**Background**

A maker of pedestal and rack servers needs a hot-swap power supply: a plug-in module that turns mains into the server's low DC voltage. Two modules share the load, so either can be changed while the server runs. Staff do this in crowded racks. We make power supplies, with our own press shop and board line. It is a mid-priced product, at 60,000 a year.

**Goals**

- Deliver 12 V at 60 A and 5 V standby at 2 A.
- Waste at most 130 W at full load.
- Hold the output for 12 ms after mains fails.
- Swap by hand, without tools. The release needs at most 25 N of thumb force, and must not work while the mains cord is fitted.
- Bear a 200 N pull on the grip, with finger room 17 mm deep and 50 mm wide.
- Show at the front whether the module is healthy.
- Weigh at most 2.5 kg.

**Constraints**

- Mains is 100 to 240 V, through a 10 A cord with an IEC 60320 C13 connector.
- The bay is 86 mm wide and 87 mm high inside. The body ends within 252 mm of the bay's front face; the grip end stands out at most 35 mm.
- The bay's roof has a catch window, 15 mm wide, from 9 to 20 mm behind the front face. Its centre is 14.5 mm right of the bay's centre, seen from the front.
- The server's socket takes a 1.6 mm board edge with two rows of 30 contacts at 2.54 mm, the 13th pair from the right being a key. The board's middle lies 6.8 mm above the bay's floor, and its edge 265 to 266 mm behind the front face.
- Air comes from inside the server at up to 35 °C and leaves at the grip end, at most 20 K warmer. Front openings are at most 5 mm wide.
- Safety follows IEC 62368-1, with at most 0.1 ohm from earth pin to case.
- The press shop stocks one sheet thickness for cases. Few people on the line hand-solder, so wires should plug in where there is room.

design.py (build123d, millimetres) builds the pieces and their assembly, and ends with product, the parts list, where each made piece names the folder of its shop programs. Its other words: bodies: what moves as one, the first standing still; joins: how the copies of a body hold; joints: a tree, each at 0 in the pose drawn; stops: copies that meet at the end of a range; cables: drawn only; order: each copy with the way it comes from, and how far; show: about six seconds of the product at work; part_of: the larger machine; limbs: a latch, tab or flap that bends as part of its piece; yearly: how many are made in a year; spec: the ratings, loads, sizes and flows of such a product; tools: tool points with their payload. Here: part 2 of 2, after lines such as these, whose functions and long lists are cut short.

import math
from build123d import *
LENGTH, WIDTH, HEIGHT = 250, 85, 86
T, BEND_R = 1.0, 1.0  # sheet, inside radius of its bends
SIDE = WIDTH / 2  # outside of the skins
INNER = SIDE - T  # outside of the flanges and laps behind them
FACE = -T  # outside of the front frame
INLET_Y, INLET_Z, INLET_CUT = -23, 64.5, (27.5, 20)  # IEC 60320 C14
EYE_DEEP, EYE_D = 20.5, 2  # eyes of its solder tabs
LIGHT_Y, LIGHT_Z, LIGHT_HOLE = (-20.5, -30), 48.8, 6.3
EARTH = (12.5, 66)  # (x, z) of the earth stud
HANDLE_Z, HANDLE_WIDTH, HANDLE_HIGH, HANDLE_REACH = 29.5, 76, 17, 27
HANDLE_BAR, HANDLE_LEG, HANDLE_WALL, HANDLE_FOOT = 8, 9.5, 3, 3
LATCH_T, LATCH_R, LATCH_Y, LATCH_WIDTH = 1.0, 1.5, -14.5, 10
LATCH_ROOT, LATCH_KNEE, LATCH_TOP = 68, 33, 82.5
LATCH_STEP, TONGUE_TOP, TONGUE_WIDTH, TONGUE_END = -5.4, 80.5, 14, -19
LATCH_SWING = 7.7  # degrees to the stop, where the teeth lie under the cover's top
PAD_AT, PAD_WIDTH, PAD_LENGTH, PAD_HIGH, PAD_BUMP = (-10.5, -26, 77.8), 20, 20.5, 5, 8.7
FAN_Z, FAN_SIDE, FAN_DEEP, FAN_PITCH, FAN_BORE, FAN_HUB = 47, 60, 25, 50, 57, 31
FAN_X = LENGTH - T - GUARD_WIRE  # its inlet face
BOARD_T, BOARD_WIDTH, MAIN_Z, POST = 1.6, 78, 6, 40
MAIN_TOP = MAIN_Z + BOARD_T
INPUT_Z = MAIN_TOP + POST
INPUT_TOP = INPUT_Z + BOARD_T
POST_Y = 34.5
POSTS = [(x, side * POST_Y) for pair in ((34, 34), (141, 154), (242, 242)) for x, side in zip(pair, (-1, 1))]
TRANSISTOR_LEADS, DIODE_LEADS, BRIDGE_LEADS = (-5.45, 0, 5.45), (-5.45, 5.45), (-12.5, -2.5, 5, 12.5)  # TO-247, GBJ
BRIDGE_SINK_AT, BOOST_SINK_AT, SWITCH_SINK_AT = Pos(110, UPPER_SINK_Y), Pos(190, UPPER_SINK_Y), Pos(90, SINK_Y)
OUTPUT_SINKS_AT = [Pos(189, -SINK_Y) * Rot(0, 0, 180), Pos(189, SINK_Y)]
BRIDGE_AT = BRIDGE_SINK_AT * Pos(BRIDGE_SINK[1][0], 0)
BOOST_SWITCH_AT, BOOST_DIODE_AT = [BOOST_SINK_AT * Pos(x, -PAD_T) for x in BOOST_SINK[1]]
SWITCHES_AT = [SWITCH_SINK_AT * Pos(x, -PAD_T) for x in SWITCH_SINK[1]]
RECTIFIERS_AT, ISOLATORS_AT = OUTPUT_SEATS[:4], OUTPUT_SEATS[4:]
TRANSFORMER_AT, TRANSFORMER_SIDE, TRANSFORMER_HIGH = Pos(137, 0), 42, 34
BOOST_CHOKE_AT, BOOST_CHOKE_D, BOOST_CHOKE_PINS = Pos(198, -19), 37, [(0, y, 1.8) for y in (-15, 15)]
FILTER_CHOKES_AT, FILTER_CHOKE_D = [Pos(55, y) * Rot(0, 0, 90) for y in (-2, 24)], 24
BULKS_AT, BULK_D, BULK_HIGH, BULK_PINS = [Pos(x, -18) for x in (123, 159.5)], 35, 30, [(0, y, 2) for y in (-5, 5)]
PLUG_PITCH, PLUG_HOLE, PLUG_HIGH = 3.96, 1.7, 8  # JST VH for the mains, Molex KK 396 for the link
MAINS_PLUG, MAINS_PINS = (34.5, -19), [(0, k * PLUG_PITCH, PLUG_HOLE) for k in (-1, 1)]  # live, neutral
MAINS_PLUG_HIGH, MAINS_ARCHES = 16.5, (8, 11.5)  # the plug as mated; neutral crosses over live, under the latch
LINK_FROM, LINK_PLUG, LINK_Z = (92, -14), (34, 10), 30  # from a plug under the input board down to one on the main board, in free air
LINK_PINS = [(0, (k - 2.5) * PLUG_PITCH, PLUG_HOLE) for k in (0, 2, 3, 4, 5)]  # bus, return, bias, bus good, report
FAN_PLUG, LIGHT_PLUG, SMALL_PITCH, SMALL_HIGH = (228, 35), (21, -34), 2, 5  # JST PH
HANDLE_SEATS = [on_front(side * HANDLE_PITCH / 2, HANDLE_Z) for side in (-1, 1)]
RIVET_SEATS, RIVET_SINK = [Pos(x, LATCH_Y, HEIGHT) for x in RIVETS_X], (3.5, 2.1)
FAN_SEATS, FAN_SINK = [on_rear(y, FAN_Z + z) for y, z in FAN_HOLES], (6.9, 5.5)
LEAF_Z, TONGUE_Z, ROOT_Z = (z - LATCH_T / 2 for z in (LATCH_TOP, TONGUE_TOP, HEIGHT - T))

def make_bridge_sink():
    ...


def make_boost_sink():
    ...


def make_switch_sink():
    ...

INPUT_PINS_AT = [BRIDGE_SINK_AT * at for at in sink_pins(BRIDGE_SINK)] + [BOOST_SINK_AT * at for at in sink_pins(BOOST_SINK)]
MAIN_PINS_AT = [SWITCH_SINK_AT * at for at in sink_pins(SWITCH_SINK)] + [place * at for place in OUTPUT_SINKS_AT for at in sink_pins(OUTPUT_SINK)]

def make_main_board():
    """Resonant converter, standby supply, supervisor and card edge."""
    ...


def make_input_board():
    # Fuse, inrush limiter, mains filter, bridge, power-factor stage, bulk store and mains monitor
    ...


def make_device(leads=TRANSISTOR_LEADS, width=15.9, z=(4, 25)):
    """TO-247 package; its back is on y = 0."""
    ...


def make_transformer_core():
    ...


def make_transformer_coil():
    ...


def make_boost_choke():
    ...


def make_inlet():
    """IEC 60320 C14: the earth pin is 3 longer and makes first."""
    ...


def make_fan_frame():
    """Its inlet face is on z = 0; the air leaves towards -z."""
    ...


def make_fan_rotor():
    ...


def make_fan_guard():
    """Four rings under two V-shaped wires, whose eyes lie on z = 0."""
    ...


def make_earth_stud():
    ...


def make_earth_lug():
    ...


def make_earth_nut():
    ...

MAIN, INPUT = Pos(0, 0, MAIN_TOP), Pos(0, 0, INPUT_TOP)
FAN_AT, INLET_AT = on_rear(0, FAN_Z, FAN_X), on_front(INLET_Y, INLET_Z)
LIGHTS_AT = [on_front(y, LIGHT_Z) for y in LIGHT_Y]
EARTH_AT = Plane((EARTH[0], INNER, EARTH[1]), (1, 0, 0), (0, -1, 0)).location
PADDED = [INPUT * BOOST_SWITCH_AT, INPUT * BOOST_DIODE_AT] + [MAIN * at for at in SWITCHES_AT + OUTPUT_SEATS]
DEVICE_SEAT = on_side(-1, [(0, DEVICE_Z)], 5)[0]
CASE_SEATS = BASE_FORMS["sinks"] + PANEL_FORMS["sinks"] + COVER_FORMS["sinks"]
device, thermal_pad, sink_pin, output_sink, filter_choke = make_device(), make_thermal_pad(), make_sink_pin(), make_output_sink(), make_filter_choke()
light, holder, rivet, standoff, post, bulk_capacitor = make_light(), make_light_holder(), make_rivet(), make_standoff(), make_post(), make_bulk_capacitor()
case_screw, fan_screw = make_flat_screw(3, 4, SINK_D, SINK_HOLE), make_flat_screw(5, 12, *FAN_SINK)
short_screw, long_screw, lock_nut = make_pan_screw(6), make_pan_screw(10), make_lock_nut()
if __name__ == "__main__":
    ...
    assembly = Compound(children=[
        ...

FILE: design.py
        Pos(0, 0, MAIN_Z) * make_main_board(),  # Main board-1
        Pos(0, 0, INPUT_Z) * make_input_board(),  # Input board-1
        INPUT * BRIDGE_SINK_AT * make_bridge_sink(),  # Bridge heat sink-1
        INPUT * BOOST_SINK_AT * make_boost_sink(),  # Boost heat sink-1

        MAIN * SWITCH_SINK_AT * make_switch_sink(),  # Switch heat sink-1
        *[MAIN * at * output_sink for at in OUTPUT_SINKS_AT],  # Output heat sink
        *[at * sink_pin for at in [INPUT * at for at in INPUT_PINS_AT] + [MAIN * at for at in MAIN_PINS_AT]],  # Solder pin
        INPUT * BRIDGE_AT * make_device(BRIDGE_LEADS, 30, (8, 28)),  # Bridge rectifier-1
        INPUT * BOOST_SWITCH_AT * device,  # Boost transistor-1
        INPUT * BOOST_DIODE_AT * make_device(DIODE_LEADS),  # Boost diode-1
        *[MAIN * at * device for at in SWITCHES_AT],  # Primary transistor
        *[MAIN * at * device for at in RECTIFIERS_AT],  # Rectifier transistor
        *[MAIN * at * device for at in ISOLATORS_AT],  # Isolating transistor
        *[at * thermal_pad for at in PADDED],  # Thermal pad
        *[at * DEVICE_SEAT * long_screw for at in PADDED + [INPUT * BRIDGE_AT]],  # Device screw
        MAIN * TRANSFORMER_AT * make_transformer_core(),  # Transformer core-1
        MAIN * TRANSFORMER_AT * make_transformer_coil(),  # Transformer coil-1
        *[INPUT * at * bulk_capacitor for at in BULKS_AT],  # Bulk capacitor
        INPUT * BOOST_CHOKE_AT * make_boost_choke(),  # Boost choke-1
        *[INPUT * at * filter_choke for at in FILTER_CHOKES_AT],  # Filter choke
        INLET_AT * make_inlet(),  # Mains inlet-1
        LIGHTS_AT[0] * light,  # Green LED-1
        LIGHTS_AT[1] * light,  # Amber LED-1
        *[at * holder for at in LIGHTS_AT],  # LED holder
        FAN_AT * make_fan_frame(),  # Fan frame-1
        FAN_AT * make_fan_rotor(),  # Fan rotor-1
        FAN_AT * make_fan_guard(),  # Fan guard-1
        *[at * fan_screw for at in FAN_SEATS],  # Fan screw
        *[at * case_screw for at in CASE_SEATS],  # Case screw
        *[at * Pos(0, 0, HANDLE_FOOT) * long_screw for at in HANDLE_SEATS],  # Handle screw
        *[at * Pos(0, 0, -2 * T) * Rot(0, 180, 90) * lock_nut for at in HANDLE_SEATS],  # Handle nut
        *[at * rivet for at in RIVET_SEATS],  # Rivet
        *[Pos(at) * standoff for at in POSTS],  # Standoff
        *[MAIN * Pos(at) * post for at in POSTS],  # Post
        *[INPUT * Pos(at) * short_screw for at in POSTS],  # Board screw
        EARTH_AT * make_earth_stud(),  # Earth stud-1
        EARTH_AT * Pos(0, 0, T) * make_earth_lug(),  # Earth lug-1
        EARTH_AT * Pos(0, 0, T + 0.8) * make_earth_nut(),  # Earth nut-1
    ])


def made(folder, material="galvanised steel DX51D", finish="zinc steel", **more):
    return {"folder": folder, "material": material, "finish": finish, **more}


def bought(name, material, finish, grams, **more):
    return {"bought": name, "material": material, "finish": finish, "grams": grams, **more}


def thread(male, d, pitch, start, end):
    return {"male": male, "d": d, "pitch": pitch, "from": [0, 0, start], "to": [0, 0, end]}


def copies(name, *numbers):
    return [f"{name}-{n}" for n in numbers]


def put(names, way, travel):
    return {"put": names if isinstance(names, list) else [names], "from": way, "travel": travel}


def sink_group(name, sink, pins, pads, devices, screws, side):
    layers = (copies("Thermal pad", *pads), devices, copies("Device screw", *screws))
    return {"group": name, "steps": [{"put": [sink]}, put(copies("Solder pin", *pins), DOWN, 10), *[put(names, side, 15) for names in layers if names]]}


def wire(d, colour, *points):
    return {"d": d, "finish": f"{colour} plastic", "through": [["case", at, way] for at, way in points]}


def arch(start, end, high):
    """Way of a lead that rises from start and comes down on end."""
    span = Vector(end) - start
    return (start, UP), (tuple(span / 2 + start + (0, 0, high)), tuple(span.normalized())), (end, DOWN)


UP, DOWN, NEAR, FAR, FRONT, REAR = (0, 0, 1), (0, 0, -1), (0, -1, 0), (0, 1, 0), (-1, 0, 0), (1, 0, 0)
FAN = "axial fan 60 x 60 x 25, 12 V 7 W, 38 CFM, 230 Pa, four-wire, ball bearings, ribbed frame"
TRANSFORMER = "resonant ferrite transformer E42 760 W, 100 kHz, 390 V to 12 V 60 A, 99% efficient, loss 6 W, reinforced insulation"
LED = "panel LED 5 mm 20 mA in snap-in holder, with crimped leads for a JST PH housing"
EYE_X = FACE + EYE_DEEP
LUG_END = (EARTH[0], INNER - T - 2, EARTH[1] - 11.5)

product = {
    "name": "Hot-swap server power supply, 730 W",
    "yearly": 60000,
    "part_of": "server",
    "pieces": {
        "Base": made("base"), "Cover": made("cover"), "Side panel": made("side_panel"), "Front frame": made("front_frame"), "Rear panel": made("rear_panel"),
        "Grille": made("grille", "steel DC01", "black paint"),
        "Liner": made("liner", "PC V0", "black plastic"), "Hood": made("hood", "PC V0", "black plastic"),
        "Handle": made("handle", "PC V0", "#00a866 plastic"),
        "Thumb pad": made("thumb_pad", "PC-ABS V0", "#00b872 plastic"),
        "Latch spring": made("latch_spring", "steel C45", "nickel"),  # hardened and tempered to 48 HRC
        "Main board": made("main_board", "FR4", "green plastic"), "Input board": made("input_board", "FR4", "green plastic"),
        "Bridge heat sink": made("bridge_sink", "aluminium 6063-T6", "aluminium"),
        "Boost heat sink": made("boost_sink", "aluminium 6063-T6", "aluminium"),
        "Switch heat sink": made("switch_sink", "aluminium 6063-T6", "aluminium"),
        "Output heat sink": made("output_sink", "aluminium 6063-T6", "aluminium"),
        "Solder pin": bought("knurled heat sink solder pin for a 2.3 hole, 11 long", "brass, tinned", "tin", 0.4),
        "Bridge rectifier": bought("bridge rectifier GBJ 600 V 25 A, loss 15 W, set on thermal compound", "epoxy", "black plastic", 7),

        "Boost transistor": bought("MOSFET TO-247 600 V 40 A, loss 10 W", "epoxy", "black plastic", 6),
        "Boost diode": bought("SiC diode TO-247 650 V 10 A, loss 4 W", "epoxy", "black plastic", 6),
        "Primary transistor": bought("MOSFET TO-247 600 V 30 A, loss 4 W", "epoxy", "black plastic", 6),
        "Rectifier transistor": bought("MOSFET TO-247 60 V 120 A, 3.3 milliohm, 85 nC, loss 3 W", "epoxy", "black plastic", 6),
        "Isolating transistor": bought("MOSFET TO-247 100 V 195 A, loss 3 W", "epoxy", "black plastic", 6),
        "Thermal pad": bought("insulating thermal pad for TO-247, 0.3 mm, 4 kV", "silicone on glass cloth", "grey plastic", 0.3),
        "Transformer core": bought(TRANSFORMER, "ferrite", "dark grey plastic", 115),
        "Transformer coil": bought(TRANSFORMER, "copper on a phenolic bobbin", "yellow plastic", 85),
        "Bulk capacitor": bought("snap-in electrolytic capacitor 390 uF 450 V, 35 x 30, 105 C", "aluminium", "#16325c plastic", 45),
        "Boost choke": bought("toroidal choke 400 uH 12 A, on an insulating base", "copper on powder core", "copper", 120),
        "Filter choke": bought("common-mode choke 2 x 3 mH 10 A", "copper on ferrite", "copper", 25),
        "Mains inlet": bought("IEC appliance inlet C14, 10 A, snap-in, 1 mm panel, solder tabs", "PA6 V0", "black plastic", 11),
        "Green LED": bought(LED, "epoxy", "#1f7a3a plastic", 0.3), "Amber LED": bought(LED, "epoxy", "#b0500f plastic", 0.3),
        "LED holder": bought(LED, "PA6 V0", "black plastic", 0.1),
        "Fan frame": bought(FAN, "PBT-GF30 V0", "black plastic", 50), "Fan rotor": bought(FAN, "PBT-GF30 V0", "black plastic", 30),
        "Fan guard": bought("wire finger guard for 60 mm fans", "steel", "chrome", 9),
        "Fan screw": bought("countersunk self-tapping fan screw 5 x 12, cross recess", "steel", "zinc steel", 1.6, threads=[thread(True, 5, -1.6, -1, -12)]),
        "Case screw": bought("undercut countersunk screw M3 x 4, cross recess, thread lock patch", "steel", "nickel", 0.3, threads=[thread(True, 3, 0.5, -0.7, -4)]),
        "Handle screw": {"bought": "ISO7045 M3x10"}, "Handle nut": {"bought": "ISO10511 M3"},
        "Board screw": bought("pan head screw M3 x 6, cross recess, thread lock patch", "steel", "zinc steel", 0.7, threads=[thread(True, 3, 0.5, 0, -6)]),
        "Device screw": bought("pan head screw M3 x 10, cross recess, thread lock patch", "steel", "zinc steel", 0.9, threads=[thread(True, 3, 0.5, 0, -10)]),
        "Rivet": bought("solid rivet 2 x 4, 90 degree countersunk head, as set", "steel", "zinc steel", 0.1, set=True),
        "Standoff": {"bought": "STANDOFF M3x6"},
        "Post": bought("hexagon board spacer M3, 40 high, stud with thread lock patch", "brass", "brass", 8.9,
                       threads=[thread(True, 3, 0.5, 0, -6), thread(False, 3, 0.5, POST, POST - 6)]),
        "Earth stud": {"bought": "STUD M4x10"},
        "Earth lug": bought("ring tongue M4 for 1.5 mm2 wire", "copper, tinned", "tin", 0.6),
        "Earth nut": bought("serrated flange nut M4, class 8, zinc plated", "steel", "zinc steel", 1.5, threads=[thread(False, 4, 0.7, 0, 4.6)]),
    },
    "bodies": {"case": ["Base-1"], "rotor": ["Fan rotor-1"]},
    "joins": [
        # Standoffs and stud are self-clinching: the sheet flows under their heads, which are left out
        *[[name, "Base-1", "press"] for name in copies("Standoff", *range(1, 7))],
        ["Earth stud-1", "Front frame-1", "press"], ["Grille-1", "Front frame-1", "weld"],  # spot welds
        ["Liner-1", "Base-1", "glue"], ["Hood-1", "Cover-1", "glue"],
        *[[name, "Input board-1", "glue"] for name in ("Boost choke-1", *copies("Bulk capacitor", 1, 2), *copies("Filter choke", 1, 2))],
        *[[name, "Front frame-1", "snap"] for name in ("Mains inlet-1", "LED holder-1", "LED holder-2")],
        ["Thumb pad-1", "Latch spring-1", "overmould"],
        *[[f"Solder pin-{2 * k + n}", sink, "press"] for k, sink in enumerate(("Bridge heat sink-1", "Boost heat sink-1", "Switch heat sink-1", *copies("Output heat sink", 1, 2))) for n in (1, 2)],
        *[[name, "Input board-1", "solder"] for name in ("Bridge rectifier-1", "Boost transistor-1", "Boost diode-1", "Boost choke-1", *copies("Bulk capacitor", 1, 2),
                                                         *copies("Filter choke", 1, 2), *copies("Solder pin", 1, 2, 3, 4))],
        *[[name, "Main board-1", "solder"] for name in ("Transformer coil-1", *copies("Primary transistor", 1, 2), *copies("Rectifier transistor", 1, 2, 3, 4),
                                                        *copies("Isolating transistor", 1, 2), *copies("Solder pin", *range(5, 11)))],
    ],
    "joints": [{"name": "fan", "type": "hinge", "on": "case", "moves": "rotor", "at": [FAN_X, 0, FAN_Z], "axis": REAR}],
    "limbs": [{"name": "latch", "of": "Latch spring-1", "box": [[TONGUE_END - 1, -SIDE, PAD_AT[2]], [LATCH_KNEE, 0, HEIGHT + 3]],
               "at": [LATCH_KNEE, LATCH_Y, LEAF_Z], "axis": NEAR, "range": [0, LATCH_SWING], "with": ["Thumb pad-1"]}],
    "stops": [{"joint": "latch", "at": 0, "between": ["latch", "Cover-1"]}, {"joint": "latch", "at": LATCH_SWING, "between": ["latch", "Front frame-1"]}],
    "cables": [
        # IEC 60320: seen from outside with earth uppermost, live is the left pin. Each lead is hooked through its tab's eye, soldered, and leaves across the tab.
        # The sleeves on these joints and the plugs' housings are left out
        *[wire(2.4, colour, *arch((EYE_X, INLET_Y + tab, INLET_Z + 1), (MAINS_PLUG[0], MAINS_PLUG[1] + pin[1], INPUT_TOP + MAINS_PLUG_HIGH), high))
          for colour, tab, high, pin in zip(("brown", "blue"), (7, -7), MAINS_ARCHES, MAINS_PINS)],
        wire(2.4, "#8fb400", ((EYE_X, INLET_Y, INLET_Z - 1), DOWN), ((EYE_X, INLET_Y + 10, INLET_Z - 11), FAR), ((EARTH[0], INNER - 12, EARTH[1] - 20), FAR), (LUG_END, UP)),  # green and yellow
        # The link is 600 V wire in one sleeve, which is left out
        *[wire(2, colour, ((LINK_FROM[0], LINK_FROM[1] + y, INPUT_Z - PLUG_HIGH), DOWN), ((LINK_FROM[0] - 12, LINK_FROM[1] + y, LINK_Z), FRONT),
               ((LINK_PLUG[0] + 12, LINK_PLUG[1] + y, LINK_Z), FRONT), ((LINK_PLUG[0], LINK_PLUG[1] + y, MAIN_TOP + PLUG_HIGH), DOWN))
          for colour, (_, y, _) in zip(("red", "black", "orange", "yellow", "white"), LINK_PINS)],
        # The fan's lead is long enough to be plugged in first, and its slack lies beside the fan's frame; four cores in a sleeve
        wire(2.6, "black", ((FAN_X - FAN_DEEP + 2, FAN_SIDE / 2, FAN_Z - 20), FAR), ((FAN_PLUG[0] - 2, POST_Y + 2, FAN_Z - 12), UP), ((FAN_PLUG[0] + 3, POST_Y, FAN_Z - 5), REAR),
             ((FAN_PLUG[0] + 8, POST_Y, FAN_Z - 14), DOWN), ((*FAN_PLUG, MAIN_TOP + SMALL_HIGH), DOWN)),
        *[wire(0.9, colour, ((FACE + 8.4, y + side * 1.27, LIGHT_Z), REAR), ((LIGHT_PLUG[0] + (pair + side / 2) * SMALL_PITCH, LIGHT_PLUG[1], MAIN_TOP + SMALL_HIGH), DOWN))
          for y, pair in zip(LIGHT_Y, (1, -1)) for colour, side in (("black", -1), ("red", 1))],
    ],
    # The inlet's leads are soldered on in the front group. The rest is plugged: the link under the input board before that goes on, and into the main board before the front does; mains and lights before the side panel; the fan before the rear slides home.
    # A jig holds the leads of the semiconductors in line while they are screwed to their sinks.
    "order": [
        {"put": ["Base-1"]}, put(copies("Standoff", *range(1, 7)), DOWN, 10), {"put": ["Liner-1"], "path": [[0, 0, 21], [0, -1.2, 0], [0, 0, 70]]},
        sink_group("switch sink", "Switch heat sink-1", (5, 6), (3, 4), copies("Primary transistor", 1, 2), (3, 4), NEAR),
        sink_group("near sink", "Output heat sink-1", (7, 8), (5, 7, 9), [*copies("Rectifier transistor", 1, 3), "Isolating transistor-1"], (5, 7, 9), FAR),
        sink_group("far sink", "Output heat sink-2", (9, 10), (6, 8, 10), [*copies("Rectifier transistor", 2, 4), "Isolating transistor-2"], (6, 8, 10), NEAR),
        {"group": "main board", "steps": [{"put": ["Main board-1"]}, put("@switch sink", UP, 20), put("@near sink", UP, 20), put("@far sink", UP, 20),
                                          put(["Transformer core-1", "Transformer coil-1"], UP, 40)]},
        put("@main board", UP, 90), put(copies("Post", *range(1, 7)), UP, 90),
        sink_group("bridge sink", "Bridge heat sink-1", (1, 2), (), ["Bridge rectifier-1"], (11,), NEAR),
        sink_group("boost sink", "Boost heat sink-1", (3, 4), (1, 2), ["Boost transistor-1", "Boost diode-1"], (1, 2), NEAR),
        {"group": "input board", "steps": [{"put": ["Input board-1"]}, put("@bridge sink", UP, 20), put("@boost sink", UP, 20),
                                           put(["Boost choke-1", *copies("Bulk capacitor", 1, 2), *copies("Filter choke", 1, 2)], UP, 40)]},
        put("@input board", UP, 45), put(copies("Board screw", *range(1, 7)), UP, 45),
        {"group": "front", "steps": [{"put": ["Front frame-1"]}, put("Grille-1", REAR, 25), put("Earth stud-1", FAR, 12), put("Earth lug-1", NEAR, 12), put("Earth nut-1", NEAR, 12),
                                     put("Mains inlet-1", FRONT, 30), put(["LED holder-1", "Green LED-1"], FRONT, 15), put(["LED holder-2", "Amber LED-1"], FRONT, 15),
                                     put("Handle-1", FRONT, 10), put(copies("Handle screw", 1, 2), FRONT, 30), put(copies("Handle nut", 1, 2), REAR, 20)]},
        put("@front", FRONT, 30), put(copies("Case screw", 2, 3), FAR, 10),
        {"put": ["Side panel-1"], "path": [[0, 0, 5], [0, -15, 0]]}, put(copies("Case screw", 6, 7, 8), NEAR, 10),
        {"group": "rear", "steps": [{"put": ["Rear panel-1"]}, put("Fan guard-1", FRONT, 30), put(["Fan frame-1", "Fan rotor-1"], FRONT, 30), put(copies("Fan screw", 1, 2, 3, 4), REAR, 15)]},
        put("@rear", REAR, 45), put("Case screw-1", NEAR, 10), put(copies("Case screw", 4, 5), FAR, 10),
        {"group": "lid", "steps": [{"put": ["Cover-1"]}, put(["Latch spring-1", "Thumb pad-1"], DOWN, 25), put(copies("Rivet", 1, 2), UP, 8), put("Hood-1", DOWN, 40)]},
        put("@lid", UP, 40), put(copies("Case screw", 9, 10), NEAR, 10), put(copies("Case screw", 11, 12), FAR, 10), put("Case screw-13", UP, 10),
    ],
    "show": [{"light": True, "seconds": 0.5}, {"move": {"fan": 2160}, "seconds": 3, "steady": True}, {"light": False, "seconds": 0.5},
             {"move": {"latch": LATCH_SWING}, "seconds": 1}, {"move": {"latch": 0}, "seconds": 1}],
    "spec": {
        "size": [None, WIDTH, None], "volts": 230, "watts": 830,  # it takes 100 to 240 V
        "mates": [["Mains inlet-1", "C14"], ["Rear panel-1", "fan 60 seat"]],
        "swap": {"pull": FRONT, "grip": "Handle-1", "release": "latch", "tools": False},
        "air": {"in": REAR, "watts": 100, "rise": 15},
        "loads": [{"on": "Handle-1", "newtons": 200, "way": FRONT, "at": [FACE - HANDLE_REACH + HANDLE_BAR, 0, HANDLE_Z]}],
    },
}
